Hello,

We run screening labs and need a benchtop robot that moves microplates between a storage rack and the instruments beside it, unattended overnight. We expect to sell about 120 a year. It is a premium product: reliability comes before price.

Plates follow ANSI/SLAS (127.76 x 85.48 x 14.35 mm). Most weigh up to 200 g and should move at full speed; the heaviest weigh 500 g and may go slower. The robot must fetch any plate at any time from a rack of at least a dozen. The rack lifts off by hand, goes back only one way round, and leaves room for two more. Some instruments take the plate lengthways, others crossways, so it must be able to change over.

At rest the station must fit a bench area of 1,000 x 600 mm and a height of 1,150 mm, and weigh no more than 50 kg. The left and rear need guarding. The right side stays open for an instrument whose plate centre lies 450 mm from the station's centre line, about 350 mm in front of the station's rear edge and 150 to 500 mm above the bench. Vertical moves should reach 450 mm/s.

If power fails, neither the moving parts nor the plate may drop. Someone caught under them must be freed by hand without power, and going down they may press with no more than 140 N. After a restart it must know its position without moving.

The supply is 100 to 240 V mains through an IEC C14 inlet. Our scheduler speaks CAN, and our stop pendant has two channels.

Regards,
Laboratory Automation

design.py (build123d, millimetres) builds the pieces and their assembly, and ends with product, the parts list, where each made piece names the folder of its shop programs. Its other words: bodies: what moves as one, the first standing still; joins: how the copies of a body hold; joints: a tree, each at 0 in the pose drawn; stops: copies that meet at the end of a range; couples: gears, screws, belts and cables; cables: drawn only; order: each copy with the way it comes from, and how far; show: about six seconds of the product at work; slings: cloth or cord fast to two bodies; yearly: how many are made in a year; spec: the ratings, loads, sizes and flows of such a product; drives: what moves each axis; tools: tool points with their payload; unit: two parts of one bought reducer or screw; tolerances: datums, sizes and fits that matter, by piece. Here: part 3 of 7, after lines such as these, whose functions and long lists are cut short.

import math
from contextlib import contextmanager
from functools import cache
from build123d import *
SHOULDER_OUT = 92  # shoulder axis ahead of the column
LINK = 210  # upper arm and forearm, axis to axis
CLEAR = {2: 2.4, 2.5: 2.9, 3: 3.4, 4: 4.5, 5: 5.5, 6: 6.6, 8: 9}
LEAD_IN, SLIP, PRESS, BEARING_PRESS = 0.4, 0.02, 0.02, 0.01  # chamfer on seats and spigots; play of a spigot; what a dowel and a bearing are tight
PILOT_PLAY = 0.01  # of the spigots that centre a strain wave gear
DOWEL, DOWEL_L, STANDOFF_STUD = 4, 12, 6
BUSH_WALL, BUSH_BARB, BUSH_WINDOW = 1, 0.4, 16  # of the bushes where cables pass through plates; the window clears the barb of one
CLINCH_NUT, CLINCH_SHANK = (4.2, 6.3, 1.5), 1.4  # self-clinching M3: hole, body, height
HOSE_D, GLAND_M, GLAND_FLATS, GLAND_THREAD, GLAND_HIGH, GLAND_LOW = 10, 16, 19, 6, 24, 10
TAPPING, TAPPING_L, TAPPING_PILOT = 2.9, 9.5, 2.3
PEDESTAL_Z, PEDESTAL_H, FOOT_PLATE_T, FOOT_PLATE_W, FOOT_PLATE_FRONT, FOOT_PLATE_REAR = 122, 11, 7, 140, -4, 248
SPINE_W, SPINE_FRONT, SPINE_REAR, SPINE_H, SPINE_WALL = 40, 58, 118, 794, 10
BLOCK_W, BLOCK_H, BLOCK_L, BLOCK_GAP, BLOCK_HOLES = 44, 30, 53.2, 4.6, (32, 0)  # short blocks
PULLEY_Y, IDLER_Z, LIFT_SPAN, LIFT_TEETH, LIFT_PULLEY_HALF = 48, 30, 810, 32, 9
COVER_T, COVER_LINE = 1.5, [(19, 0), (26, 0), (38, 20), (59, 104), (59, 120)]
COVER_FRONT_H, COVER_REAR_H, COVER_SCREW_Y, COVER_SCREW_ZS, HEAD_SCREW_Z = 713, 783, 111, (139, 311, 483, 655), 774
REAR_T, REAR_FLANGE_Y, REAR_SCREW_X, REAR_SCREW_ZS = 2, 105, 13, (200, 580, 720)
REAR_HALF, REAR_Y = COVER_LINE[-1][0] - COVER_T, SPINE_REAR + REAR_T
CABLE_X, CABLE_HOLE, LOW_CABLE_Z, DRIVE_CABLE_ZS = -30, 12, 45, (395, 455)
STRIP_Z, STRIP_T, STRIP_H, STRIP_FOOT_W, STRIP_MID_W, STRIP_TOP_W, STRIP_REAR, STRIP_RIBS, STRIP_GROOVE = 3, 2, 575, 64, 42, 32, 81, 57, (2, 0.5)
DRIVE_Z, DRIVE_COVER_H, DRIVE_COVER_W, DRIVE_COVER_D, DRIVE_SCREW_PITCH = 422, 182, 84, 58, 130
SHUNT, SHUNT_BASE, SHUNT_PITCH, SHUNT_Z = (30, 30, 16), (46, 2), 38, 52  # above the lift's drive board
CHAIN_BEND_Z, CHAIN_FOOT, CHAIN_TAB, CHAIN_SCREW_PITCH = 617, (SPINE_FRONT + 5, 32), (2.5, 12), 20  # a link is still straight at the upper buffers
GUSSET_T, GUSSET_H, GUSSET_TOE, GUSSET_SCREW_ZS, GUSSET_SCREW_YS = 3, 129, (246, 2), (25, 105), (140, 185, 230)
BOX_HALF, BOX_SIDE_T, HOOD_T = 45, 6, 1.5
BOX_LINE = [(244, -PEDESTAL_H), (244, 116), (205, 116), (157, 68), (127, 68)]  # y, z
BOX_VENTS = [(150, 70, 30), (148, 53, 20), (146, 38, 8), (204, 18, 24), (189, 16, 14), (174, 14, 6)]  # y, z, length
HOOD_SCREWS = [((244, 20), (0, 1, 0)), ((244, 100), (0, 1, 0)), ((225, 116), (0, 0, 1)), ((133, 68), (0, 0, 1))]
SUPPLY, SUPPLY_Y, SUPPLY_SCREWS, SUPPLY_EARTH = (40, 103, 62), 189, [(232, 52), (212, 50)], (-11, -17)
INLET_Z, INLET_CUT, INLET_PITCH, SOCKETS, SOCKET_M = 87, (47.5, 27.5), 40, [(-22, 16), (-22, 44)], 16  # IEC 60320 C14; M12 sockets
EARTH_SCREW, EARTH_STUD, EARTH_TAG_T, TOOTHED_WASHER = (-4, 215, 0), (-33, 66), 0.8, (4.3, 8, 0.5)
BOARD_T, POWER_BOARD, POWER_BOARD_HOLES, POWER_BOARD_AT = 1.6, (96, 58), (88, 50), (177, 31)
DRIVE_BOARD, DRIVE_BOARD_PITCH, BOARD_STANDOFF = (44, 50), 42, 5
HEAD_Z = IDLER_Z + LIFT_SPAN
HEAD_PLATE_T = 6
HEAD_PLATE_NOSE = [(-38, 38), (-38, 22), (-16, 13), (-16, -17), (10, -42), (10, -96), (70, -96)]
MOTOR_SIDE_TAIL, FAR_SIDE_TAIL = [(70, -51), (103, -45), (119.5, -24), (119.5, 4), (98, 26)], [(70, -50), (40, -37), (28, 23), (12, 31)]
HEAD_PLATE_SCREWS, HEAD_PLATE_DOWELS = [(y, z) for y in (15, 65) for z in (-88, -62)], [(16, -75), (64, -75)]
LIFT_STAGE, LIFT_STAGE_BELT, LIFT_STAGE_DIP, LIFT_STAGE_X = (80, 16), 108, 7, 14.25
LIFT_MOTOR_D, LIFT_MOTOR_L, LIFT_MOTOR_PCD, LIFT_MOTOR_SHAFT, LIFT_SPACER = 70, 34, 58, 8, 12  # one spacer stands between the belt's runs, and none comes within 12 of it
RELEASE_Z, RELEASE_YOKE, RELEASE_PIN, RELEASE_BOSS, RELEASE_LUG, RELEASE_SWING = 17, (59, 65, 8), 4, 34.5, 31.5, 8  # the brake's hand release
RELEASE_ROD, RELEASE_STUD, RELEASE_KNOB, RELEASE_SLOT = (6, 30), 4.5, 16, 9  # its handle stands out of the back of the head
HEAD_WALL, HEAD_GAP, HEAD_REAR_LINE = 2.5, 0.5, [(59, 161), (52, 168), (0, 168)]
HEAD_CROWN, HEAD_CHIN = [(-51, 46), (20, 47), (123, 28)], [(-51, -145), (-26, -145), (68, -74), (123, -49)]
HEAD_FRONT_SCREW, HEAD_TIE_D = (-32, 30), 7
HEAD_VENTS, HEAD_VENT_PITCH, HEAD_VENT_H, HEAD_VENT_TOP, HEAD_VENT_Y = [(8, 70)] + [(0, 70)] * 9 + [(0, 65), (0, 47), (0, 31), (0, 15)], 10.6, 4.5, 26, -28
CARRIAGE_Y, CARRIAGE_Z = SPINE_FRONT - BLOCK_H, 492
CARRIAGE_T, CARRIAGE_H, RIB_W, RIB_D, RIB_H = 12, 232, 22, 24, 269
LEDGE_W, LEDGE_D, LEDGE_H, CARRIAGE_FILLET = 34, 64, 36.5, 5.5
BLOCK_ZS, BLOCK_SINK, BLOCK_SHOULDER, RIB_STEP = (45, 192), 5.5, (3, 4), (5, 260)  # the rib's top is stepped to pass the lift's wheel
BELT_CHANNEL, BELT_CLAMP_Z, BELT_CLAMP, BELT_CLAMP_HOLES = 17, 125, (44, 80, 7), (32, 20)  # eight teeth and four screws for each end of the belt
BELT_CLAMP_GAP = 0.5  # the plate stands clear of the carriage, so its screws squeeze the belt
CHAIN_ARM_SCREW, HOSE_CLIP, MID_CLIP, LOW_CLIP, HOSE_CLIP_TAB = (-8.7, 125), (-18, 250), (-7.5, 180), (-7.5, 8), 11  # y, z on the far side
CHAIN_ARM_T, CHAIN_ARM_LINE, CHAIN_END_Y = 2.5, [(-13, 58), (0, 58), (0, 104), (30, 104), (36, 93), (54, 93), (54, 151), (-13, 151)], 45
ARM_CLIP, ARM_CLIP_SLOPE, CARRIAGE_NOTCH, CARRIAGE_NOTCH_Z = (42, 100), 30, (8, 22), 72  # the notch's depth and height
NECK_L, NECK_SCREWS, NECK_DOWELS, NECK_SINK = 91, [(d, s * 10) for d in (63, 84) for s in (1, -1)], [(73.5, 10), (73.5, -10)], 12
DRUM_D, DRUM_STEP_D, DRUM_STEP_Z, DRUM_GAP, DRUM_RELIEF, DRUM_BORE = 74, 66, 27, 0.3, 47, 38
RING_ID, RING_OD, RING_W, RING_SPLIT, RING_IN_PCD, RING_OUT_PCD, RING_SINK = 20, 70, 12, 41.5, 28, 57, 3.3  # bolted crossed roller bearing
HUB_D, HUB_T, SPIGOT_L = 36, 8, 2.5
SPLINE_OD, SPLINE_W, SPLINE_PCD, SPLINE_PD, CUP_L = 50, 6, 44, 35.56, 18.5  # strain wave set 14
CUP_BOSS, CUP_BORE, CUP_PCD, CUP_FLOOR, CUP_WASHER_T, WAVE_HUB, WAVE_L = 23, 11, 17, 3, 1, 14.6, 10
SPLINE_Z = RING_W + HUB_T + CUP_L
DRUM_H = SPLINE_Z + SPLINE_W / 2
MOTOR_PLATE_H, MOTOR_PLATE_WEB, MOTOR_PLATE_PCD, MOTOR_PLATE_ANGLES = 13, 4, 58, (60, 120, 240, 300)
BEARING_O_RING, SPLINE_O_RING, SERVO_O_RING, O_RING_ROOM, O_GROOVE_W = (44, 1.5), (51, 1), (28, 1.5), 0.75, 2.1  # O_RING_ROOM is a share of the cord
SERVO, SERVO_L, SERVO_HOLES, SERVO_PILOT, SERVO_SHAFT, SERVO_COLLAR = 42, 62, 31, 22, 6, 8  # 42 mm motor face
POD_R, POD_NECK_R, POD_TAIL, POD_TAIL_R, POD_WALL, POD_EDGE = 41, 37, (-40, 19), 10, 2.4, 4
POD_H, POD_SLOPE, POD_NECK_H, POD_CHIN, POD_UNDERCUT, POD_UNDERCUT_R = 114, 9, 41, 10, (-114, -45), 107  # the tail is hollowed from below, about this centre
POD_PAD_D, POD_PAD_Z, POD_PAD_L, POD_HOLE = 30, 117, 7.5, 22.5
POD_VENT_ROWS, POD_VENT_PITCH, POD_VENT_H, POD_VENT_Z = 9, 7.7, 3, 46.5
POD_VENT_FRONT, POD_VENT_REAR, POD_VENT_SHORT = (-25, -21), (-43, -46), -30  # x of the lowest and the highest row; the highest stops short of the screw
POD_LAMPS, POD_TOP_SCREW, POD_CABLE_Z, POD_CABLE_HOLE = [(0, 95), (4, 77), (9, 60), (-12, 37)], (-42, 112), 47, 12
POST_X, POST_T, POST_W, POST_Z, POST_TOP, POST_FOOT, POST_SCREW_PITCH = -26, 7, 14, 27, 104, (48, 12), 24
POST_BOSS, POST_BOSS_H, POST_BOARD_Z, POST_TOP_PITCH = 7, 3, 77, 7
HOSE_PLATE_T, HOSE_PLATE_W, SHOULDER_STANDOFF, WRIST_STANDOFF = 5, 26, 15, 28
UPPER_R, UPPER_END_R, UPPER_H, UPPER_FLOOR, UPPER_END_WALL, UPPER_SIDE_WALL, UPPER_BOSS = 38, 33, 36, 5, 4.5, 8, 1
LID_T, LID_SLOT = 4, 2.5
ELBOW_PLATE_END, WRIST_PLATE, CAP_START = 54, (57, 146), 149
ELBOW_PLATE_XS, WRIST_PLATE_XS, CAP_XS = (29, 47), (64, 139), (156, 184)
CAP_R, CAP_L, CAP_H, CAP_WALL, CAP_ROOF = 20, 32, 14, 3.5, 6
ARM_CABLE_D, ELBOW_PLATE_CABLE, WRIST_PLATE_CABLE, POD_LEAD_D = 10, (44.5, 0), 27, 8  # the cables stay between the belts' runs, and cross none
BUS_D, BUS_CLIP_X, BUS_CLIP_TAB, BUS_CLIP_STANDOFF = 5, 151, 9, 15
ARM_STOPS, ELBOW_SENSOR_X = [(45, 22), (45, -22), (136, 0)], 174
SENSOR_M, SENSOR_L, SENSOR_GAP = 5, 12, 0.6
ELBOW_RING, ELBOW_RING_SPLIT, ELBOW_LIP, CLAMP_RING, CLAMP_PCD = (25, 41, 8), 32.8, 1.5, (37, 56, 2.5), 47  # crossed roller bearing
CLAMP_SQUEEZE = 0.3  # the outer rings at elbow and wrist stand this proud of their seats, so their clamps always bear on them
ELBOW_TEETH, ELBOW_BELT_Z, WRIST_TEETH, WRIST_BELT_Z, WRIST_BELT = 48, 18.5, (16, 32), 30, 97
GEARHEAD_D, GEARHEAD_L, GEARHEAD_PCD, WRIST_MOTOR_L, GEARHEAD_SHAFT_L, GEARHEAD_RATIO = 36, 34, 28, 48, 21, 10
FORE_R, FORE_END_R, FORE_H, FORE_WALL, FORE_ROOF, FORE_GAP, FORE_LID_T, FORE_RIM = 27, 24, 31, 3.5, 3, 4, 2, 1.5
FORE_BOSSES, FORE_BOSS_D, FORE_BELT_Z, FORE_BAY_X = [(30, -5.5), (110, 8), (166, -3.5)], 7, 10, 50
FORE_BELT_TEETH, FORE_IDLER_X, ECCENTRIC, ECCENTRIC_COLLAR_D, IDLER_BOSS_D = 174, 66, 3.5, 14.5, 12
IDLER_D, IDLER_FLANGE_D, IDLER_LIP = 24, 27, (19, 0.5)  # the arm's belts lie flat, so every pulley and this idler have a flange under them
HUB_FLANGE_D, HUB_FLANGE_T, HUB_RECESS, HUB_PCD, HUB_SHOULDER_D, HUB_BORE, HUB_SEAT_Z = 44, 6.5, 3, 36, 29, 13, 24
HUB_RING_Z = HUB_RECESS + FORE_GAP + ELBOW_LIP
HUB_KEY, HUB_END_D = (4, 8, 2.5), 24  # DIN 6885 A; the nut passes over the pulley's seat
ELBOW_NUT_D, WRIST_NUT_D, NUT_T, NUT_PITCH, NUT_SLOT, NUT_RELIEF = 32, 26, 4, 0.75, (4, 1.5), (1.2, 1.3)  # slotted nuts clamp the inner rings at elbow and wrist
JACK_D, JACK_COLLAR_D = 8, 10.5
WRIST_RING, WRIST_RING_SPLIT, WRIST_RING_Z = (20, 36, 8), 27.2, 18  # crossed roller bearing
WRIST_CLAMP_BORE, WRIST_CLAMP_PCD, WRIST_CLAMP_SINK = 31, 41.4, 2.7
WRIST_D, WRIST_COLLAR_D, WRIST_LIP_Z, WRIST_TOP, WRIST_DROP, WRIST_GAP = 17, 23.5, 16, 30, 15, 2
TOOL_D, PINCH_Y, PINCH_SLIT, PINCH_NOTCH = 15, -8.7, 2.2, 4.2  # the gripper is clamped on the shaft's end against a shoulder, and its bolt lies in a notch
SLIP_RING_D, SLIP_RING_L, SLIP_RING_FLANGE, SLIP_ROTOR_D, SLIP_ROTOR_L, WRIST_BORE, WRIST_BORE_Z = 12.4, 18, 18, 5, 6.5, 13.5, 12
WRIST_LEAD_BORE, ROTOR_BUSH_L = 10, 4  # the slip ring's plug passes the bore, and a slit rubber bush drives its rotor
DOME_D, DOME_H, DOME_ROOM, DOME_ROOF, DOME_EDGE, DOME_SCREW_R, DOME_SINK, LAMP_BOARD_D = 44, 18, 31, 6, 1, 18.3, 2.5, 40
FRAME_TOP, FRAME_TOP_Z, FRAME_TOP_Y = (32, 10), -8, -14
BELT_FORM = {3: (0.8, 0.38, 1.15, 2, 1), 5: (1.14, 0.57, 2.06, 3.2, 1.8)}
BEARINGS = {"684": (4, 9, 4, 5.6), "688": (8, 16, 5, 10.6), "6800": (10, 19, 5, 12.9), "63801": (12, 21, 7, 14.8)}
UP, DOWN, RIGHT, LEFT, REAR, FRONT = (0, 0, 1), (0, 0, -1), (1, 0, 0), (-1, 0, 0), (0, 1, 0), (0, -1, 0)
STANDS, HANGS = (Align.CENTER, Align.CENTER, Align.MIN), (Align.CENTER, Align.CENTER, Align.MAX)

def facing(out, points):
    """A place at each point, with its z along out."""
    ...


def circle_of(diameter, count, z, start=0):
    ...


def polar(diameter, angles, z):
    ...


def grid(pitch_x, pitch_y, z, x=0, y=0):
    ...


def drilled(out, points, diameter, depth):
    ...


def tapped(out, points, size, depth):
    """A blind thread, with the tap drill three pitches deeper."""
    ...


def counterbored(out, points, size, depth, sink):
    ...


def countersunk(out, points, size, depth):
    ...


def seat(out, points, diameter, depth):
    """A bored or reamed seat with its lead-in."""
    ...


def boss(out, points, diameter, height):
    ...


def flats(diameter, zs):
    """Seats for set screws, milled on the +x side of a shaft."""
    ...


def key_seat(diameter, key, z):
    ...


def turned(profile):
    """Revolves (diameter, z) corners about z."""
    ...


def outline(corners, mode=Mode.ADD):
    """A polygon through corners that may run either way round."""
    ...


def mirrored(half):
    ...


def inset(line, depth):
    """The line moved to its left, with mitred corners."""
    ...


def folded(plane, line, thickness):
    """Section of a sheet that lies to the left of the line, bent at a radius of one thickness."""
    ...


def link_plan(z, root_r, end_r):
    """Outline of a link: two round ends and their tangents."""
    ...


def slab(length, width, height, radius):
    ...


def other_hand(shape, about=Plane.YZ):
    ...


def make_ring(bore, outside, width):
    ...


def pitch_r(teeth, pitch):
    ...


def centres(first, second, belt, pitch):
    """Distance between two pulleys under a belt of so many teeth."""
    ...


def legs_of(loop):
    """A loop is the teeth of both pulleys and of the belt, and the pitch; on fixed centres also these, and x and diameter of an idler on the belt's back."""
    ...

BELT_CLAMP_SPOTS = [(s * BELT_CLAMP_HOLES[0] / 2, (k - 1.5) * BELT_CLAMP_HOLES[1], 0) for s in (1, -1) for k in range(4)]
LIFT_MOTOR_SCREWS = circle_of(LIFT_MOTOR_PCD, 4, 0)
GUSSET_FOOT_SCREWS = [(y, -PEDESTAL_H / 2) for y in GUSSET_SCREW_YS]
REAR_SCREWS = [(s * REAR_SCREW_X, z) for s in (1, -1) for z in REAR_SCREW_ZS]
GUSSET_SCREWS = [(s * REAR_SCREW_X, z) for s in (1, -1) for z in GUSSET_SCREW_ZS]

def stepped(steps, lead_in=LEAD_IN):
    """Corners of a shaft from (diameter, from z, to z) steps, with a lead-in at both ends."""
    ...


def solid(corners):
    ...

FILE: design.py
LIFT_MOTOR_AT = polar(2 * centres(*LIFT_STAGE, LIFT_STAGE_BELT, 3), [-LIFT_STAGE_DIP], 0)[0][:2]


def head_plate(tail, inner):
    """Flat, with x to the rear and y up; inner is the face that lies on the spine."""
    with BuildSketch() as plan:
        outline([*HEAD_PLATE_NOSE, *tail])
        fillet(plan.vertices(), 5.5)
    extrude(plan.sketch, amount=HEAD_PLATE_T)
    face = HEAD_PLATE_T * (inner == UP)
    seat(inner, [(0, 0, face)], BEARINGS["6800"][1] - BEARING_PRESS, BEARINGS["6800"][2])
    drilled(inner, [(0, 0, face)], BEARINGS["6800"][1] - 3, HEAD_PLATE_T)
    drilled(inner, [(y, z, face) for y, z in HEAD_PLATE_SCREWS], CLEAR[5], HEAD_PLATE_T)
    seat(inner, [(y, z, face) for y, z in HEAD_PLATE_DOWELS], DOWEL + SLIP, HEAD_PLATE_T)
    drilled(inner, [(*HEAD_FRONT_SCREW, face)], CLEAR[3], HEAD_PLATE_T)


@cache
def make_motor_head_plate():
    with BuildPart() as plate:
        head_plate(MOTOR_SIDE_TAIL, DOWN)
        with BuildSketch(), Locations(Pos(LIFT_MOTOR_AT) * Rot(0, 0, -LIFT_STAGE_DIP)):
            SlotCenterToCenter(3, 22)
            with Locations(*LIFT_MOTOR_SCREWS):
                SlotCenterToCenter(3, CLEAR[4])
        extrude(amount=HEAD_PLATE_T, mode=Mode.SUBTRACT)
    return plate.part


@cache
def make_far_head_plate():
    with BuildPart() as plate:
        head_plate(FAR_SIDE_TAIL, UP)
    return plate.part


BELT_BACK_Y = PULLEY_Y - pitch_r(LIFT_TEETH, 5) - BELT_FORM[5][0] - CARRIAGE_Y
BELT_LAND_Y = BELT_BACK_Y + BELT_FORM[5][0] + BELT_FORM[5][1]
BLOCK_SCREWS = [(x, -CARRIAGE_T, z + dz) for z in BLOCK_ZS for x, dz, _ in grid(*BLOCK_HOLES, 0)]
BELT_CLAMP_SCREWS = [(x, -CARRIAGE_T, BELT_CLAMP_Z + z) for x, z, _ in BELT_CLAMP_SPOTS]
CHAIN_ARM_SCREWS, CHAIN_END_SCREWS = [[(y, CHAIN_ARM_SCREW[1] + k * CHAIN_SCREW_PITCH) for k in (0, 1)] for y in (CHAIN_ARM_SCREW[0], CHAIN_END_Y)]
ARM_CLIP_SCREW = (Pos(ARM_CLIP) * Rot(0, 0, ARM_CLIP_SLOPE) * Pos(BUS_CLIP_TAB, 0)).position


def on_ledge(points):
    return [(x, behind - SHOULDER_OUT - CARRIAGE_Y, LEDGE_H) for behind, x in points]


@cache
def make_carriage():
    with BuildPart() as carriage:
        with BuildSketch(Plane.XZ):
            Rectangle(BLOCK_W, CARRIAGE_H, align=(Align.CENTER, Align.MIN))
        extrude(amount=CARRIAGE_T)
        with BuildSketch(Plane.XZ.offset(CARRIAGE_T)) as rib:
            outline(mirrored([(LEDGE_W / 2, 0), (LEDGE_W / 2, LEDGE_H), (RIB_W / 2, LEDGE_H), (RIB_W / 2, RIB_H)]))
            fillet(rib.vertices().filter_by(lambda v: v.Y == LEDGE_H and abs(v.X) == RIB_W / 2), CARRIAGE_FILLET)
        extrude(amount=RIB_D - CARRIAGE_T)
        with BuildSketch(Plane.XZ):
            Rectangle(LEDGE_W, LEDGE_H, align=(Align.CENTER, Align.MIN))
        extrude(amount=LEDGE_D)
        with Locations((BLOCK_W / 2, -CARRIAGE_T, 0)):  # both blocks are set against this edge
            Box(BLOCK_SHOULDER[0], CARRIAGE_T + BLOCK_SHOULDER[1], CARRIAGE_H, align=(Align.MIN, Align.MIN, Align.MIN))
        with Locations((0, -CARRIAGE_T - RIB_STEP[0], RIB_STEP[1])):
            Box(RIB_W, RIB_STEP[0], RIB_H, align=(Align.CENTER, Align.MIN, Align.MIN), mode=Mode.SUBTRACT)
        Box(BELT_CHANNEL, -2 * BELT_BACK_Y, 2 * RIB_H, mode=Mode.SUBTRACT)
        with Locations((0, 0, BELT_CLAMP_Z)):
            Box(2 * BLOCK_W, 2 * (BELT_CLAMP_GAP - BELT_LAND_Y), BELT_CLAMP[1] + 1, mode=Mode.SUBTRACT)
        counterbored(FRONT, BLOCK_SCREWS, 5, CARRIAGE_T, BLOCK_SINK)
        drilled(FRONT, BELT_CLAMP_SCREWS, CLEAR[4], CARRIAGE_T)
        with BuildSketch(Plane.XZ), Locations((-BLOCK_W / 2, CARRIAGE_NOTCH_Z)):
            RectangleRounded(2 * CARRIAGE_NOTCH[0], CARRIAGE_NOTCH[1], CARRIAGE_FILLET)
        extrude(amount=CARRIAGE_T, mode=Mode.SUBTRACT)
        tapped(UP, on_ledge(NECK_SCREWS), 5, 12.5)
        seat(UP, on_ledge(NECK_DOWELS), DOWEL - PRESS, 7)
        tapped(LEFT, [(-BLOCK_W / 2, y, z) for y, z in (*CHAIN_ARM_SCREWS, (MID_CLIP[0], MID_CLIP[1] - BUS_CLIP_TAB), (LOW_CLIP[0], LOW_CLIP[1] + HOSE_CLIP_TAB))], 3, 6.5)
        tapped(LEFT, [(-RIB_W / 2, HOSE_CLIP[0], HOSE_CLIP[1] - HOSE_CLIP_TAB)], 3, 6.5)
    return carriage.part


@cache
def make_chain_arm():
    """Flat, with x to the rear and y up; its outer face lies on z = 0."""
    with BuildPart() as arm:
        with BuildSketch() as plan:
            outline(CHAIN_ARM_LINE)
            fillet(plan.vertices(), 3)
        extrude(amount=CHAIN_ARM_T)
        drilled(DOWN, [(y, z, 0) for y, z in CHAIN_ARM_SCREWS], CLEAR[3], CHAIN_ARM_T)
        drilled(DOWN, [*[(y, z, 0) for y, z in CHAIN_END_SCREWS], ARM_CLIP_SCREW], 3, CHAIN_ARM_T)
    return arm.part


COVER_SCREWS = [(COVER_LINE[-1][0], COVER_SCREW_Y, z) for z in (*COVER_SCREW_ZS, HEAD_SCREW_Z)]


@cache
def make_right_column_cover():
    with BuildPart() as cover:
        extrude(folded(Plane.XY.offset(-PEDESTAL_H), COVER_LINE, COVER_T), amount=COVER_REAR_H + PEDESTAL_H, dir=UP)
        slope = Plane((*COVER_LINE[2], 0), x_dir=Vector(*COVER_LINE[3]) - Vector(*COVER_LINE[2]), z_dir=(COVER_LINE[3][1] - COVER_LINE[2][1], COVER_LINE[2][0] - COVER_LINE[3][0], 0))
        with BuildSketch(slope):
            outline([(-40, COVER_FRONT_H), (8, COVER_FRONT_H), (76, COVER_REAR_H), (-40, COVER_REAR_H)])
        extrude(amount=40, both=True, mode=Mode.SUBTRACT)
        drilled(RIGHT, COVER_SCREWS, CLEAR[3], COVER_T)
    return cover.part


@cache
def make_left_column_cover():
    return other_hand(make_right_column_cover())


REAR_LINE = mirrored([(REAR_HALF, REAR_FLANGE_Y), (REAR_HALF, REAR_Y)])
DRIVE_COVER_SCREWS, DRIVE_BOARD_HOLES = grid(0, DRIVE_SCREW_PITCH, 0), grid(0, DRIVE_BOARD_PITCH, 0)
SHUNT_SCREWS = grid(0, SHUNT_PITCH, SHUNT_BASE[1], y=SHUNT_Z)
DRIVE_X = 24  # the screws pass beside the spine


@cache
def make_rear_cover():
    with BuildPart() as cover:
        extrude(folded(Plane.XY.offset(0.5), REAR_LINE, REAR_T), amount=COVER_REAR_H - 0.5, dir=UP)
        drilled(REAR, [(x, REAR_Y, z) for x, z in REAR_SCREWS + GUSSET_SCREWS], CLEAR[5], REAR_T)
        drilled(REAR, [(CABLE_X, REAR_Y, z) for z in DRIVE_CABLE_ZS], CABLE_HOLE + 2 * BUSH_WALL, REAR_T)
        drilled(REAR, [(CABLE_X, REAR_Y, LOW_CABLE_Z)], BUSH_WINDOW, REAR_T)
        drilled(REAR, [(math.copysign(DRIVE_X, z), REAR_Y, DRIVE_Z + z) for _, z, _ in DRIVE_COVER_SCREWS], CLINCH_NUT[0], REAR_T)
        drilled(REAR, [(0, REAR_Y, DRIVE_Z + z) for _, z, _ in DRIVE_BOARD_HOLES + SHUNT_SCREWS], CLEAR[3], REAR_T)
        for side, out in ((1, RIGHT), (-1, LEFT)):
            drilled(out, [(side * REAR_HALF, y, z) for _, y, z in COVER_SCREWS], CLINCH_NUT[0], REAR_T)
    return cover.part


STRIP_PITCH = STRIP_H / (STRIP_RIBS + 1)


@cache
def make_right_strip():
    """Flat, its rear edge on x = 0 and y up."""
    with BuildPart() as strip:
        with BuildSketch() as plan:
            with BuildLine():
                Polyline((-STRIP_FOOT_W, 0), (0, 0), (0, STRIP_H), (-STRIP_TOP_W, STRIP_H))
                ThreePointArc((-STRIP_TOP_W, STRIP_H), (-STRIP_MID_W, STRIP_H / 2), (-STRIP_FOOT_W, 0))
            make_face()
            fillet(plan.vertices(), 3)
        extrude(amount=STRIP_T)
        with Locations((0, STRIP_H / 2, STRIP_T)), GridLocations(0, STRIP_PITCH, 1, STRIP_RIBS):
            Box(3 * STRIP_FOOT_W, *STRIP_GROOVE, align=HANGS, mode=Mode.SUBTRACT)
    return strip.part


@cache
def make_left_strip():
    return other_hand(make_right_strip())


def head_body(wall):
    """The right half of the head, less wall; with a wall it is open at the seam."""
    line = inset([(-10, 0), *COVER_LINE[1:4], *HEAD_REAR_LINE[:2], (-10, HEAD_REAR_LINE[2][1])], wall - HEAD_WALL - HEAD_GAP)
    (a, b, c), chin = [(y, z - wall) for y, z in HEAD_CROWN], [(y, z + 1.2 * wall) for y, z in HEAD_CHIN]
    with BuildPart() as body:
        with BuildSketch(Plane.XY.offset(-200)):
            outline([(x, y - PULLEY_Y) for x, y in line])
        extrude(amount=300)
        with BuildSketch(Plane.YZ):
            with BuildLine():
                ThreePointArc(a, b, c)
                Polyline(a, *chin, c)
            make_face()
        extrude(amount=80, both=True, mode=Mode.INTERSECT)
    return body.part

@cache
def make_right_head_cover():
    column = [(x, y - PULLEY_Y) for x, y in inset([(-10, 0), *COVER_LINE[1:], (-10, REAR_Y)], -HEAD_GAP)]
    with BuildPart() as cover:
        add(head_body(0))
        fillet(cover.edges().filter_by(lambda e: e.center().Z > HEAD_CROWN[2][1] - 1 and e.center().X > 24 and e.center().Y > -49), 2)
        add(head_body(HEAD_WALL), mode=Mode.SUBTRACT)
        with BuildSketch(Plane.XY.offset(-200)):
            outline(column)
        extrude(amount=160, mode=Mode.SUBTRACT)
        with Locations((0, -PULLEY_Y, HEAD_CROWN[0][1] - HEAD_WALL)):
            Box(2 * COVER_LINE[0][0], 10, 300, align=HANGS, mode=Mode.SUBTRACT)
        split(bisect_by=Plane.YZ)
        with BuildSketch(Plane.YZ):
            for row, (start, end) in enumerate(HEAD_VENTS):
                with Locations((HEAD_VENT_Y + (start + end) / 2, HEAD_VENT_TOP - row * HEAD_VENT_PITCH)):
                    SlotOverall(end - start, HEAD_VENT_H)
        extrude(amount=80, mode=Mode.SUBTRACT)
        post = (SPINE_W / 2 + HEAD_PLATE_T, *HEAD_FRONT_SCREW)
        add((facing(RIGHT, [post])[0] * Solid.make_cylinder(5, 30)) & head_body(1))
        counterbored(RIGHT, [(post[0] + 33, *post[1:])], 3, 33, 30)
        pad = (COVER_LINE[-1][0], COVER_SCREW_Y - PULLEY_Y, HEAD_SCREW_Z - HEAD_Z)
        boss(RIGHT, [pad], 10, HEAD_GAP + 1)
        drilled(LEFT, [pad], CLEAR[3], 5)
    return cover.part


@cache
def make_left_head_cover():
    """The brake's handle passes through a slot in its back"""
    rear = HEAD_REAR_LINE[2][1] + HEAD_GAP + HEAD_WALL - PULLEY_Y
    out, dip = rear - LIFT_MOTOR_AT[0], math.tan(math.radians(LIFT_STAGE_DIP))
    rest, stroke = SPINE_W / 2 - LIFT_SPACER - LIFT_MOTOR_L - RELEASE_Z, out * math.tan(math.radians(RELEASE_SWING))
    with BuildPart() as cover:
        add(other_hand(make_right_head_cover()))
        with BuildSketch(Plane.XZ.offset(-rear)), Locations((rest + stroke / 2, LIFT_MOTOR_AT[1] - out * dip)):
            SlotCenterToCenter(stroke, RELEASE_SLOT)
        extrude(amount=2 * HEAD_WALL, mode=Mode.SUBTRACT)
    return cover.part


def drive_cover_body(wall):
    high, deep = DRIVE_COVER_H / 2 - 1.3 * wall, DRIVE_COVER_D - wall
    with BuildPart() as body:
        with BuildSketch(Plane.YZ):
            with BuildLine():
                Polyline((high - 14, deep), (high, deep - 22), (high - 8, -wall), (-high, -wall), (-high, deep - 24))
                RadiusArc((-high, deep - 24), (high - 14, deep), 420)
            make_face()
        extrude(amount=DRIVE_COVER_W / 2 - wall, both=True)
        fillet(body.edges().filter_by(lambda e: abs(e.center().X) > 1 and e.center().Z > 1), 8 - wall)
    return body.part


DRIVE_SCREW_SPOTS = [(-math.copysign(DRIVE_X, y), y, 0) for _, y, _ in DRIVE_COVER_SCREWS]


@cache
def make_drive_cover():
    """Its rim lies on z = 0, with y up the column."""
    with BuildPart() as cover:
        add(drive_cover_body(0))
        add(drive_cover_body(HEAD_WALL), mode=Mode.SUBTRACT)
        for spot in DRIVE_SCREW_SPOTS:
            add((Pos(spot) * Solid.make_cylinder(5.5, DRIVE_COVER_D)) & drive_cover_body(1))
        counterbored(UP, [(x, y, 2 * DRIVE_COVER_D) for x, y, _ in DRIVE_SCREW_SPOTS], 3, 2 * DRIVE_COVER_D, 2 * DRIVE_COVER_D - 4)
        with BuildSketch(Plane.XY.offset(20)), GridLocations(0, 9, 1, 9):
            SlotOverall(30, 3.5)
        extrude(amount=DRIVE_COVER_D, mode=Mode.SUBTRACT)
    return cover.part


# ================================================================ base box
GUSSET_X = BOX_HALF + BOX_SIDE_T + GUSSET_T
GUSSET_LINE = [(5, REAR_Y), (GUSSET_X, REAR_Y), (GUSSET_X, GUSSET_TOE[0])]


def box_vents(plane, slots):
    with BuildSketch(plane) as vents:
        for y, z, length in slots:
            with Locations((y, z)):
                SlotCenterToCenter(length, 5, rotation=-48)
    return vents.sketch


@cache
def make_right_gusset():
    root = REAR_Y + 2 * GUSSET_T + 4
    with BuildPart() as gusset:
        extrude(folded(Plane.XY.offset(-PEDESTAL_H), GUSSET_LINE, GUSSET_T), amount=GUSSET_H + PEDESTAL_H, dir=UP)
        with BuildSketch(Plane.YZ):
            outline([(REAR_Y, 1), (root, 1), (root, -PEDESTAL_H), (GUSSET_TOE[0], -PEDESTAL_H), GUSSET_TOE, (root, GUSSET_H), (REAR_Y, GUSSET_H)])
        extrude(amount=GUSSET_X, mode=Mode.INTERSECT)
        extrude(box_vents(Plane.YZ, BOX_VENTS), amount=GUSSET_X, mode=Mode.SUBTRACT)
        drilled(RIGHT, [(GUSSET_X, y, z) for y, z in GUSSET_FOOT_SCREWS], CLEAR[4], GUSSET_T)
        drilled(FRONT, [(REAR_SCREW_X, REAR_Y, z) for z in GUSSET_SCREW_ZS], CLEAR[5], GUSSET_T)
        drilled(FRONT, [(-CABLE_X, REAR_Y, LOW_CABLE_Z)], CABLE_HOLE + 2 * BUSH_WALL, GUSSET_T)
    return gusset.part


@cache
def make_left_gusset():
    return other_hand(make_right_gusset())


POWER_BOARD_SPOTS = grid(*POWER_BOARD_HOLES, 0, *POWER_BOARD_AT)


@cache
def make_box_side():
    """Flat, with x to the rear and y up; one piece serves both sides."""
    with BuildPart() as side:
        with BuildSketch() as plan:
            outline([*BOX_LINE, (BOX_LINE[-1][0], -PEDESTAL_H)])
            fillet(plan.vertices(), HOOD_T + 0.5)
        extrude(amount=BOX_SIDE_T)
        extrude(box_vents(Plane.XY, BOX_VENTS[1:]), amount=BOX_SIDE_T, mode=Mode.SUBTRACT)
        drilled(DOWN, [(y, z, 0) for y, z in GUSSET_FOOT_SCREWS], CLEAR[4], BOX_SIDE_T)
        drilled(DOWN, [(y, z, 0) for y, z in SUPPLY_SCREWS], CLEAR[3], BOX_SIDE_T)
        drilled(DOWN, POWER_BOARD_SPOTS, 3, BOX_SIDE_T)
        for (y, z), (_, back, up) in HOOD_SCREWS:
            tapped((back, up, 0), [(y, z, BOX_SIDE_T / 2)], 3, 6)
    return side.part


HOOD_LINE = inset([(BOX_LINE[0][0], 0.5 - PEDESTAL_H), *BOX_LINE[1:]], -HOOD_T)
HOOD_REAR, HOOD_SCREW_X = HOOD_LINE[0][0], BOX_HALF + BOX_SIDE_T / 2


def hood_screws(spot, out):
    return [tuple(Vector(s * HOOD_SCREW_X, *spot) + Vector(out) * HOOD_T) for s in (1, -1)]


@cache
def make_box_hood():
    with BuildPart() as hood:
        extrude(folded(Plane.YZ, HOOD_LINE, HOOD_T), amount=BOX_HALF + BOX_SIDE_T - 0.2, both=True)
        for spot, out in HOOD_SCREWS:
            drilled(out, hood_screws(spot, out), CLEAR[3], HOOD_T)
        with Locations((0, HOOD_REAR, INLET_Z)):
            Box(INLET_CUT[0], 3 * HOOD_T, INLET_CUT[1], mode=Mode.SUBTRACT)
        drilled(REAR, [(0, HOOD_REAR, INLET_Z + s * INLET_PITCH / 2) for s in (1, -1)], CLINCH_NUT[0], HOOD_T)
        drilled(REAR, [(EARTH_STUD[0], HOOD_REAR, EARTH_STUD[1])], CLEAR[4], HOOD_T)
        drilled(REAR, [(x, HOOD_REAR, z) for x, z in SOCKETS], SOCKET_M + 0.2, HOOD_T)
    return hood.part


@cache
def make_power_board():
    with BuildPart() as board:
        slab(*POWER_BOARD, BOARD_T, 2)
        drilled(DOWN, grid(*POWER_BOARD_HOLES, 0), 3.2, BOARD_T)
    return board.part


@cache
def make_drive_board():
    with BuildPart() as board:
        slab(*DRIVE_BOARD, BOARD_T, 2)
        drilled(DOWN, DRIVE_BOARD_HOLES, 3.2, BOARD_T)
    return board.part


LAMP_HOLES = grid(2 * DOME_SCREW_R, 0, 0)


@cache
def make_lamp_board():
    with BuildPart() as board:
        with BuildSketch():
            Circle(LAMP_BOARD_D / 2)
            Circle(SLIP_RING_D / 2 + 0.1, mode=Mode.SUBTRACT)
            with PolarLocations(LAMP_BOARD_D / 2, 2):
                SlotCenterToCenter(LAMP_BOARD_D - 2 * DOME_SCREW_R, 3, mode=Mode.SUBTRACT)
        extrude(amount=BOARD_T)
    return board.part


# ================================================================ strain wave stage
RELIEF_Z, SPLINE_RECESS_D, SPLINE_RECESS_H, SERVO_GROOVE_H = RING_W + O_RING_ROOM * BEARING_O_RING[1], SPLINE_O_RING[0] + 2 * SPLINE_O_RING[1], O_RING_ROOM * SPLINE_O_RING[1], O_RING_ROOM * SERVO_O_RING[1]
DRUM_INSIDE = [(RING_OD + 2 * LEAD_IN, DRUM_GAP), (RING_OD, DRUM_GAP + LEAD_IN), (RING_OD, RING_W), (DRUM_RELIEF, RING_W), (DRUM_RELIEF, RELIEF_Z), (DRUM_BORE, RELIEF_Z),
               (DRUM_BORE, SPLINE_Z), (SPLINE_OD, SPLINE_Z), (SPLINE_OD, DRUM_H - LEAD_IN), (SPLINE_OD + 2 * LEAD_IN, DRUM_H)]
ELBOW_DRUM = [(DRUM_D - 0.6, DRUM_GAP), (DRUM_D, DRUM_GAP + 0.3), (DRUM_D, DRUM_STEP_Z), (DRUM_STEP_D, DRUM_STEP_Z), (DRUM_STEP_D, DRUM_H - 0.3), (DRUM_STEP_D - 0.6, DRUM_H)]


def drum_threads():
    tapped(DOWN, circle_of(RING_OUT_PCD, 6, RING_W), 3, 10)
    tapped(UP, circle_of(SPLINE_PCD, 6, SPLINE_Z, 30), 3, 7)
    tapped(UP, polar(MOTOR_PLATE_PCD, MOTOR_PLATE_ANGLES, DRUM_H), 3, 7.5)


@cache
def make_elbow_drum():
    with BuildPart() as drum:
        turned([*ELBOW_DRUM, *DRUM_INSIDE[::-1]])
        drum_threads()
    return drum.part


@cache
def make_shoulder_drum():
    """Its neck runs to -x, where it sits on the carriage's ledge."""
    with BuildPart() as drum:
        with BuildSketch(Plane.XY.offset(DRUM_GAP)) as plan:
            Circle(DRUM_D / 2)
            Rectangle(NECK_L, LEDGE_W, align=(Align.MAX, Align.CENTER))
            fillet(plan.vertices().filter_by(lambda v: 1 - NECK_L < v.X < 0), 8.5)
            fillet(plan.vertices().group_by(Axis.X)[0], 2)
        extrude(amount=DRUM_H - DRUM_GAP)
        with BuildSketch(Plane.XZ):
            outline([(0, DRUM_GAP), *[(d / 2, z) for d, z in DRUM_INSIDE], (0, DRUM_H)])
        revolve(axis=Axis.Z, mode=Mode.SUBTRACT)
        drum_threads()
        counterbored(DOWN, [(-d, y, DRUM_GAP) for d, y in NECK_SCREWS], 5, DRUM_H, NECK_SINK)
        seat(UP, [(-d, y, DRUM_H) for d, y in NECK_DOWELS], DOWEL + SLIP, 7)
    return drum.part


OUTPUT_HUB = stepped([(RING_ID - PILOT_PLAY, -SPIGOT_L, 0), (HUB_D, 0, HUB_T), (CUP_BORE - PILOT_PLAY, HUB_T, HUB_T + SPIGOT_L)])


@cache
def make_output_hub():
    with BuildPart() as hub:
        turned(solid(OUTPUT_HUB))
        countersunk(UP, circle_of(RING_IN_PCD, 6, HUB_T), 3, HUB_T)
        tapped(UP, circle_of(CUP_PCD, 6, HUB_T, 30), 3, 5)
    return hub.part


@cache
def make_cup_washer():
    with BuildPart() as washer:
        add(make_ring(CUP_BORE + 0.5, CUP_BOSS, CUP_WASHER_T))
        drilled(DOWN, circle_of(CUP_PCD, 6, 0, 30), CLEAR[3], CUP_WASHER_T)
    return washer.part


MOTOR_PLATE = stepped([(DRUM_STEP_D, 0, MOTOR_PLATE_H)], 0.3)
MOTOR_PLATE_INSIDE = [(SPLINE_RECESS_D, 0), (SPLINE_RECESS_D, SPLINE_RECESS_H), (SPLINE_OD + 2 * LEAD_IN, SPLINE_RECESS_H), (SPLINE_OD, SPLINE_RECESS_H + LEAD_IN),
                      (SPLINE_OD, MOTOR_PLATE_H - MOTOR_PLATE_WEB), (SERVO_PILOT, MOTOR_PLATE_H - MOTOR_PLATE_WEB), (SERVO_PILOT, MOTOR_PLATE_H - LEAD_IN), (SERVO_PILOT + 2 * LEAD_IN, MOTOR_PLATE_H)]
POST_SCREWS = grid(0, POST_SCREW_PITCH, 0, POST_X)
SERVO_SCREWS = grid(SERVO_HOLES, SERVO_HOLES, MOTOR_PLATE_H - MOTOR_PLATE_WEB)


@cache
def make_motor_plate():
    with BuildPart() as plate:
        turned([*MOTOR_PLATE, *MOTOR_PLATE_INSIDE[::-1]])
        with Locations((0, 0, MOTOR_PLATE_H - SERVO_GROOVE_H)):
            add(make_ring(sum(SERVO_O_RING) - O_GROOVE_W, sum(SERVO_O_RING) + O_GROOVE_W, SERVO_GROOVE_H), mode=Mode.SUBTRACT)
        drilled(DOWN, SERVO_SCREWS, CLEAR[3], MOTOR_PLATE_WEB)
        counterbored(UP, polar(MOTOR_PLATE_PCD, MOTOR_PLATE_ANGLES, MOTOR_PLATE_H), 3, MOTOR_PLATE_H, 3.5)
        drilled(DOWN, POST_SCREWS, 3, MOTOR_PLATE_H)
    return plate.part


# ================================================================ motor pod
POST_SIDE_Z = POST_Z + POST_FOOT[1] / 2
POST_BOARD_X = POST_X - POST_T / 2 - POST_BOSS_H
POST_TOP_SCREWS = grid(0, POST_TOP_PITCH, POST_TOP, POST_X)


@cache
def make_pod_post():
    """In the pod's frame; it carries the drive board and both covers."""
    (foot, foot_h), shoulder = POST_FOOT, POST_Z + POST_FOOT[1]
    pads = [(POST_BOARD_X, 0, POST_BOARD_Z + z) for _, z, _ in DRIVE_BOARD_HOLES]
    with BuildPart() as post:
        with BuildSketch(Plane.YZ.offset(POST_X)) as plan:
            outline(mirrored([(foot / 2, POST_Z), (foot / 2, shoulder), (POST_W / 2, shoulder), (POST_W / 2, POST_TOP)]))
            fillet(plan.vertices().filter_by(lambda v: v.Y == shoulder and abs(v.X) == POST_W / 2), 2.1)
        extrude(amount=POST_T / 2, both=True)
        boss(RIGHT, pads, POST_BOSS, POST_BOSS_H)
        drilled(LEFT, pads, 3, POST_T + POST_BOSS_H)
        drilled(DOWN, [(x, y, POST_Z) for x, y, _ in POST_SCREWS], CLEAR[3], foot_h)
        tapped(REAR, [(POST_X, foot / 2, POST_SIDE_Z)], 3, 6)
        tapped(FRONT, [(POST_X, -foot / 2, POST_SIDE_Z)], 3, 6)
        tapped(UP, POST_TOP_SCREWS, 3, 6)
    return post.part


@cache
def make_hose_plate():
    with BuildPart() as plate:
        with BuildSketch():
            Circle(HOSE_PLATE_W / 2)
            with Locations((POST_X - POST_T / 2 - 1, 0)):
                RectangleRounded(-POST_X, POST_W + 2, 2, align=(Align.MIN, Align.CENTER))
        extrude(amount=HOSE_PLATE_T)
        drilled(DOWN, [(0, 0, 0)], GLAND_M, HOSE_PLATE_T)
        drilled(DOWN, [(x, y, 0) for x, y, _ in POST_TOP_SCREWS], CLEAR[3], HOSE_PLATE_T)
    return plate.part


@cache
def pod_body(wall):
    """The whole pod less wall: round in front, tapering to its tail, under a sloping top."""
    (cx, cy), big, small = POD_TAIL, POD_R - wall, POD_TAIL_R - wall
    turn = math.atan2(cy, cx) - math.acos((POD_R - POD_TAIL_R) / math.hypot(cx, cy))
    cheek, tail = (big * math.cos(turn), big * math.sin(turn)), (cx + small * math.cos(turn), cy + small * math.sin(turn))
    with BuildPart() as body:
        with BuildSketch(Plane.XY.offset(-wall)):
            with BuildLine():
                ThreePointArc((cheek[0], -cheek[1]), (big, 0), cheek)
                Line(cheek, tail)
                RadiusArc(tail, (cx - small, cy), -small)
                Line((cx - small, cy), (cx - small, -cy))
                RadiusArc((cx - small, -cy), (tail[0], -tail[1]), -small)
                Line((tail[0], -tail[1]), (cheek[0], -cheek[1]))
            make_face()
        extrude(amount=POD_H + 20)
        split(bisect_by=Plane((0, 0, POD_H - wall), z_dir=(math.tan(math.radians(POD_SLOPE)), 0, 1)), keep=Keep.BOTTOM)
        fillet(body.faces().sort_by(Axis.Z)[-1].edges(), POD_EDGE - wall)
        with BuildSketch(Plane.XZ), Locations(POD_UNDERCUT):
            Circle(POD_UNDERCUT_R + wall)
        extrude(amount=POD_R + 1, both=True, mode=Mode.SUBTRACT)
        with BuildSketch(Plane.XZ):
            outline([(POD_NECK_R + 0.5 - wall, -wall), (POD_R + 0.5 - wall, POD_CHIN), (70, POD_CHIN), (70, -wall)])
        revolve(axis=Axis.Z, mode=Mode.SUBTRACT)
        boss(UP, [(0, 0, -wall)], 2 * (POD_NECK_R - wall), POD_NECK_H)
    return body.part


POD_SCREW_SEAT = POST_FOOT[0] / 2 + 3


@cache
def pod_shell():
    """Both halves as one, before they are parted."""
    top_x, top_z = POD_TOP_SCREW
    with BuildPart() as shell:
        add(pod_body(0))
        add(pod_body(POD_WALL), mode=Mode.SUBTRACT)
        posts = [Solid.make_cylinder(5, 20, Plane((POST_X, s * POST_FOOT[0] / 2, POST_SIDE_Z), z_dir=(0, s, 0))) for s in (1, -1)]
        for post in (*posts, Solid.make_cylinder(4.5, 80, Plane((top_x, -40, top_z), z_dir=REAR))):
            add(post & pod_body(1))
        boss(DOWN, [(0, 0, POD_PAD_Z)], POD_PAD_D, POD_PAD_L)
        drilled(UP, [(0, 0, POD_PAD_Z)], POD_HOLE, POD_PAD_L)
        with BuildSketch(Plane.XZ):
            for row in range(POD_VENT_ROWS):
                front, rear = [low + (high - low) * row / (POD_VENT_ROWS - 1) for low, high in (POD_VENT_FRONT, POD_VENT_REAR)]
                rear = POD_VENT_SHORT if row == POD_VENT_ROWS - 1 else rear
                with Locations(((rear + front) / 2, POD_VENT_Z + row * POD_VENT_PITCH)):
                    RectangleRounded(front - rear, POD_VENT_H, 1)
            with Locations(*POD_LAMPS):
                Circle(1.6)
        extrude(amount=POD_R + 1, both=True, mode=Mode.SUBTRACT)
        drilled(LEFT, [(POD_TAIL[0] - POD_TAIL_R - 1, 0, POD_CABLE_Z)], POD_CABLE_HOLE, 6)
        drilled(DOWN, [(POD_NECK_R + 1, 0, 0)], POD_LEAD_D, POD_CHIN + 3)
        for side, out in ((1, REAR), (-1, FRONT)):
            counterbored(out, [(POST_X, side * POD_R, POST_SIDE_Z)], 3, POD_R - POST_FOOT[0] / 2, POD_R - POD_SCREW_SEAT)
    return shell.part


@cache
def make_pod_screw_half():
    with BuildPart() as half:
        add(pod_shell())
        split(bisect_by=Plane.ZX)
        counterbored(REAR, [(POD_TOP_SCREW[0], POD_R, POD_TOP_SCREW[1])], 3, POD_R, POD_R - 2.5)
    return half.part


@cache
def make_pod_boss_half():
    with BuildPart() as half:
        add(pod_shell())
        split(bisect_by=Plane.XZ)
        drilled(REAR, [(POD_TOP_SCREW[0], 0, POD_TOP_SCREW[1])], TAPPING_PILOT, TAPPING_L)
    return half.part


# ================================================================ upper arm
WRIST_MOTOR_X = LINK - centres(*WRIST_TEETH, WRIST_BELT, 3)
ELBOW_BOSS_Z = ELBOW_LIP + ELBOW_RING[2] - CLAMP_SQUEEZE


def rim_screws(xs, z):
    """On the middle of both side walls."""
    return [(x, s * (UPPER_R - (UPPER_R - UPPER_END_R) * x / LINK - UPPER_SIDE_WALL / 2), z) for x in xs for s in (1, -1)]


@cache
def make_upper_arm():
    room_r = UPPER_END_R - UPPER_END_WALL
    with BuildPart() as arm:
        extrude(link_plan(0, UPPER_R, UPPER_END_R), amount=UPPER_H)
        boss(DOWN, [(0, 0, 0)], HUB_D, UPPER_BOSS)
        boss(DOWN, [(0, 0, -UPPER_BOSS)], RING_ID - PILOT_PLAY, SPIGOT_L)
        chamfer(arm.edges().group_by(Axis.Z)[0], LEAD_IN)
        channel = link_plan(0, UPPER_R - UPPER_SIDE_WALL, UPPER_END_R - UPPER_SIDE_WALL)
        with BuildSketch(Plane.XY.offset(UPPER_FLOOR)) as floor:
            add(channel)
            Circle(UPPER_R - UPPER_END_WALL)
            with Locations((LINK - room_r - 1, 0)):
                Rectangle(LINK, LINK, align=(Align.MIN, Align.CENTER), mode=Mode.SUBTRACT)
            fillet(floor.vertices().group_by(Axis.X)[-1], 8.5)
        extrude(amount=UPPER_H, mode=Mode.SUBTRACT)
        with BuildSketch(Plane.XY.offset(ELBOW_BOSS_Z)):
            add(channel)
            with Locations((LINK, 0)):
                Circle(room_r)
        extrude(amount=UPPER_H, mode=Mode.SUBTRACT)
        seat(UP, [(LINK, 0, ELBOW_BOSS_Z)], ELBOW_RING[1], ELBOW_BOSS_Z - ELBOW_LIP)
        drilled(DOWN, [(LINK, 0, 0)], CLAMP_RING[0], ELBOW_LIP)
        drilled(DOWN, [(LINK + x, y, z) for x, y, z in circle_of(CLAMP_PCD, 6, 0)], 3, ELBOW_BOSS_Z)
        drilled(UP, circle_of(RING_IN_PCD, 6, UPPER_FLOOR), CLEAR[3], UPPER_FLOOR + UPPER_BOSS)
        tapped(UP, rim_screws(ELBOW_PLATE_XS + WRIST_PLATE_XS + CAP_XS, UPPER_H), 3, 7)
        drilled(DOWN, [(x, y, 0) for x, y in ARM_STOPS], 5, UPPER_FLOOR)
        drilled(DOWN, [(ELBOW_SENSOR_X, 0, 0)], SENSOR_M, UPPER_FLOOR)
        drilled(DOWN, [(BUS_CLIP_X + BUS_CLIP_TAB, 0, 0)], 3, UPPER_FLOOR)
    return arm.part


@cache
def make_clamp_ring():
    with BuildPart() as ring:
        add(make_ring(*CLAMP_RING))
        countersunk(UP, circle_of(CLAMP_PCD, 6, CLAMP_RING[2]), 3, CLAMP_RING[2])
    return ring.part


def arm_lid(start, end, slots=()):
    """The part of the arm's outline from start to end; its slots let a drive slide, pulled by a spring gauge, to tension its belt."""
    plan = link_plan(0, UPPER_R, UPPER_END_R)
    with BuildSketch() as lid:
        add(plan)
        with Locations(((start + end) / 2, 0)):
            Rectangle(end - start, LINK, mode=Mode.INTERSECT)
        if slots:
            with Locations(*rim_screws(slots, 0)):
                SlotCenterToCenter(LID_SLOT, CLEAR[3], mode=Mode.SUBTRACT)
    extrude(lid.sketch, amount=LID_T)


@cache
def make_elbow_drive_plate():
    with BuildPart() as plate:
        arm_lid(-LINK, ELBOW_PLATE_END, ELBOW_PLATE_XS)
        drilled(DOWN, [(0, 0, 0)], DRUM_RELIEF, LID_T)
        drilled(DOWN, circle_of(RING_OUT_PCD, 6, 0), CLEAR[3], LID_T)
        drilled(DOWN, [(*ELBOW_PLATE_CABLE, 0)], ARM_CABLE_D + 2 * BUSH_WALL, LID_T)
    return plate.part


def at_wrist_motor(points):
    return [(WRIST_MOTOR_X + x, y, z) for x, y, z in points]


GEARHEAD_SCREWS, WRIST_PLATE_CABLES = at_wrist_motor(circle_of(GEARHEAD_PCD, 4, 0, 45)), grid(2 * WRIST_PLATE_CABLE, 0, 0)


@cache
def make_wrist_drive_plate():
    with BuildPart() as plate:
        arm_lid(*WRIST_PLATE, WRIST_PLATE_XS)
        drilled(DOWN, at_wrist_motor([(0, 0, 0)]), SERVO_PILOT + 0.2, LID_T)
        drilled(DOWN, GEARHEAD_SCREWS, CLEAR[3], LID_T)
        drilled(DOWN, at_wrist_motor(POST_SCREWS), 3, LID_T)
        drilled(DOWN, at_wrist_motor(WRIST_PLATE_CABLES), ARM_CABLE_D + 2 * BUSH_WALL, LID_T)
    return plate.part


@cache
def make_elbow_cap():
    with BuildPart() as cap:
        arm_lid(CAP_START, 2 * LINK)
        with BuildSketch(), Locations((LINK - CAP_L / 2, 0)):
            SlotCenterToCenter(CAP_L, 2 * CAP_R)
        extrude(amount=LID_T + CAP_H)
        with BuildSketch(), Locations((LINK - CAP_L / 2, 0)):
            SlotCenterToCenter(CAP_L, 2 * (CAP_R - CAP_WALL))
        extrude(amount=LID_T + CAP_H - CAP_ROOF, mode=Mode.SUBTRACT)
        drilled(UP, [(LINK, 0, LID_T + CAP_H)], GLAND_M, CAP_ROOF)
        drilled(DOWN, rim_screws(CAP_XS, 0), CLEAR[3], LID_T)
    return cap.part


# ================================================================ forearm
HUB_L = HUB_RECESS + FORE_GAP + ELBOW_BELT_Z + 6
HUB_NUT_Z, HUB_JOURNAL = HUB_RING_Z + ELBOW_RING[2], ELBOW_RING[0] + BEARING_PRESS
HUB_END_Z = HUB_NUT_Z + NUT_T - 0.1
HUB_KEY_Z, JACK_FLAT_ZS = HUB_RECESS + FORE_GAP + ELBOW_BELT_Z, (FORE_BELT_Z, FORE_H + FORE_GAP + WRIST_BELT_Z)
HUB_GROOVE = (ELBOW_RING[0] - NUT_RELIEF[0], HUB_NUT_Z - NUT_RELIEF[1], HUB_NUT_Z)  # the thread runs out under the ring
ELBOW_HUB = stepped([(HUB_FLANGE_D - SLIP, 0, HUB_FLANGE_T), (HUB_SHOULDER_D, HUB_FLANGE_T, HUB_RING_Z), (HUB_JOURNAL, HUB_RING_Z, HUB_GROOVE[1]),
                     (ELBOW_RING[0], HUB_NUT_Z, HUB_END_Z - LEAD_IN), (HUB_END_D, HUB_END_Z, HUB_L)])
ELBOW_RECESS = (ELBOW_NUT_D + 1, HUB_NUT_Z + NUT_T - HUB_KEY_Z + 6)  # the pulley stands on the nut
JACK_OD, JACK_W = BEARINGS["688"][1:3]
JACK_SEAT = JACK_OD - BEARING_PRESS
ELBOW_HUB_INSIDE = [(JACK_SEAT + 2 * LEAD_IN, 0), (JACK_SEAT, LEAD_IN), (JACK_SEAT, JACK_W), (HUB_BORE, JACK_W), (HUB_BORE, HUB_L - JACK_W), (JACK_SEAT, HUB_L - JACK_W),
                    (JACK_SEAT, HUB_L - LEAD_IN), (JACK_SEAT + 2 * LEAD_IN, HUB_L)]
HUB_Z = FORE_H - HUB_RECESS
JACKSHAFT = stepped([(JACK_D, FORE_BELT_Z - 4.5, FORE_BELT_Z + 5.5), (JACK_COLLAR_D, FORE_BELT_Z + 5.5, HUB_Z), (JACK_D, HUB_Z, FORE_H + FORE_GAP + WRIST_BELT_Z + 4.5)])
WRIST_RING_TOP, PINCH_Z = WRIST_RING_Z + WRIST_RING[2], FRAME_TOP_Z - WRIST_GAP
TOOL_SHOULDER_Z, PINCH_FLOOR = PINCH_Z + FRAME_TOP[1] / 2, -PINCH_Y - 2.05
WRIST_GROOVE = (WRIST_RING[0] - NUT_RELIEF[0], WRIST_RING_TOP - NUT_RELIEF[1], WRIST_RING_TOP)
WRIST_SHAFT = stepped([(TOOL_D - SLIP, -WRIST_DROP, TOOL_SHOULDER_Z), (WRIST_D, TOOL_SHOULDER_Z, FORE_BELT_Z + 4.5), (WRIST_COLLAR_D, FORE_BELT_Z + 4.5, WRIST_RING_Z),
                       (WRIST_RING[0] + BEARING_PRESS, WRIST_RING_Z, WRIST_GROOVE[1]), (WRIST_RING[0], WRIST_RING_TOP, WRIST_TOP)])
WRIST_SHAFT_INSIDE = [(WRIST_LEAD_BORE, -WRIST_DROP), (WRIST_LEAD_BORE, WRIST_BORE_Z), (WRIST_BORE, WRIST_BORE_Z), (WRIST_BORE, WRIST_TOP)]
WRIST_CLAMP_T = FORE_H - WRIST_RING_TOP


def grooved(diameter, start, end):
    with Locations((0, 0, start)):
        add(make_ring(diameter, 2 * diameter, end - start), mode=Mode.SUBTRACT)


@cache
def make_elbow_hub():
    with BuildPart() as hub:
        turned([*ELBOW_HUB, *ELBOW_HUB_INSIDE[::-1]])
        grooved(*HUB_GROOVE)
        drilled(DOWN, circle_of(HUB_PCD, 6, 0), 3, HUB_FLANGE_T)
        key_seat(HUB_END_D, HUB_KEY, HUB_KEY_Z)
    return hub.part


def nut_outside(diameter):
    return stepped([(diameter, 0, NUT_T)], 0.3)


def slotted_nut(size, diameter):
    """A fine thread, and a slot across its top for a face spanner; it goes on with threadlocker."""
    turned([*nut_outside(diameter), (size, NUT_T), (size, 0)])
    with Locations((0, 0, NUT_T)):
        Box(diameter, *NUT_SLOT, align=HANGS, mode=Mode.SUBTRACT)


@cache
def make_elbow_nut():
    with BuildPart() as nut:
        slotted_nut(ELBOW_RING[0], ELBOW_NUT_D)
    return nut.part


@cache
def make_wrist_nut():
    with BuildPart() as nut:
        slotted_nut(WRIST_RING[0], WRIST_NUT_D)
    return nut.part


@cache
def make_jackshaft():
    with BuildPart() as shaft:
        turned(solid(JACKSHAFT))
        flats(JACK_D, JACK_FLAT_ZS)
    return shaft.part


@cache
def make_wrist_shaft():
    with BuildPart() as shaft:
        turned([*WRIST_SHAFT, *WRIST_SHAFT_INSIDE[::-1]])
        grooved(*WRIST_GROOVE)
        flats(WRIST_D, [FORE_BELT_Z])
        with Locations((PINCH_FLOOR, 0, PINCH_Z)):
            Box(TOOL_D, TOOL_D, PINCH_NOTCH, align=(Align.MIN, Align.CENTER, Align.CENTER), mode=Mode.SUBTRACT)
    return shaft.part


IDLER_ID, IDLER_OD, IDLER_W, _ = BEARINGS["63801"]
IDLER_SEAT, IDLER_TOP = IDLER_OD - PRESS, IDLER_W + IDLER_LIP[1]
IDLER_WHEEL = stepped([(IDLER_FLANGE_D, -1, 0), (IDLER_D, 0, IDLER_TOP)], 0.2)

IDLER_WHEEL_INSIDE = [(IDLER_SEAT + 2 * LEAD_IN, -1), (IDLER_SEAT, LEAD_IN - 1), (IDLER_SEAT, IDLER_W), (IDLER_LIP[0], IDLER_W), (IDLER_LIP[0], IDLER_TOP)]
FORE_BELT = (WRIST_TEETH[1], WRIST_TEETH[1], FORE_BELT_TEETH, 3, LINK, FORE_IDLER_X, IDLER_D)
IDLER_Y = legs_of(FORE_BELT)[1][0][1]  # in the middle of its setting
IDLER_BOSS_Z, BUSH_L = FORE_BELT_Z + IDLER_W / 2 + 1, IDLER_W + 2
IDLER_PIVOT = (FORE_IDLER_X + ECCENTRIC, round(IDLER_Y, 3), IDLER_BOSS_Z)
ECCENTRIC_BUSH = stepped([(ECCENTRIC_COLLAR_D, -BUSH_L, 1 - BUSH_L), (IDLER_ID + BEARING_PRESS, 1 - BUSH_L, 0)], 0.2)
FORE_LID_SCREWS, WRIST_CLAMP_SCREWS = [(x, y, 0) for x, y in FORE_BOSSES], circle_of(WRIST_CLAMP_PCD, 4, WRIST_CLAMP_T, 45)


@cache
def make_eccentric_bush():
    """One hole takes its screw, the other the pin that turns it."""
    with BuildPart() as bush:
        turned(solid(ECCENTRIC_BUSH))
        drilled(UP, [(ECCENTRIC, 0, 0), (-ECCENTRIC, 0, 0)], CLEAR[3], BUSH_L)
    return bush.part


@cache
def make_idler_wheel():
    """It hangs by its lip on its bearing, whose underside lies on z = 0."""
    with BuildPart() as wheel:
        turned([*IDLER_WHEEL, *IDLER_WHEEL_INSIDE[::-1]])
    return wheel.part
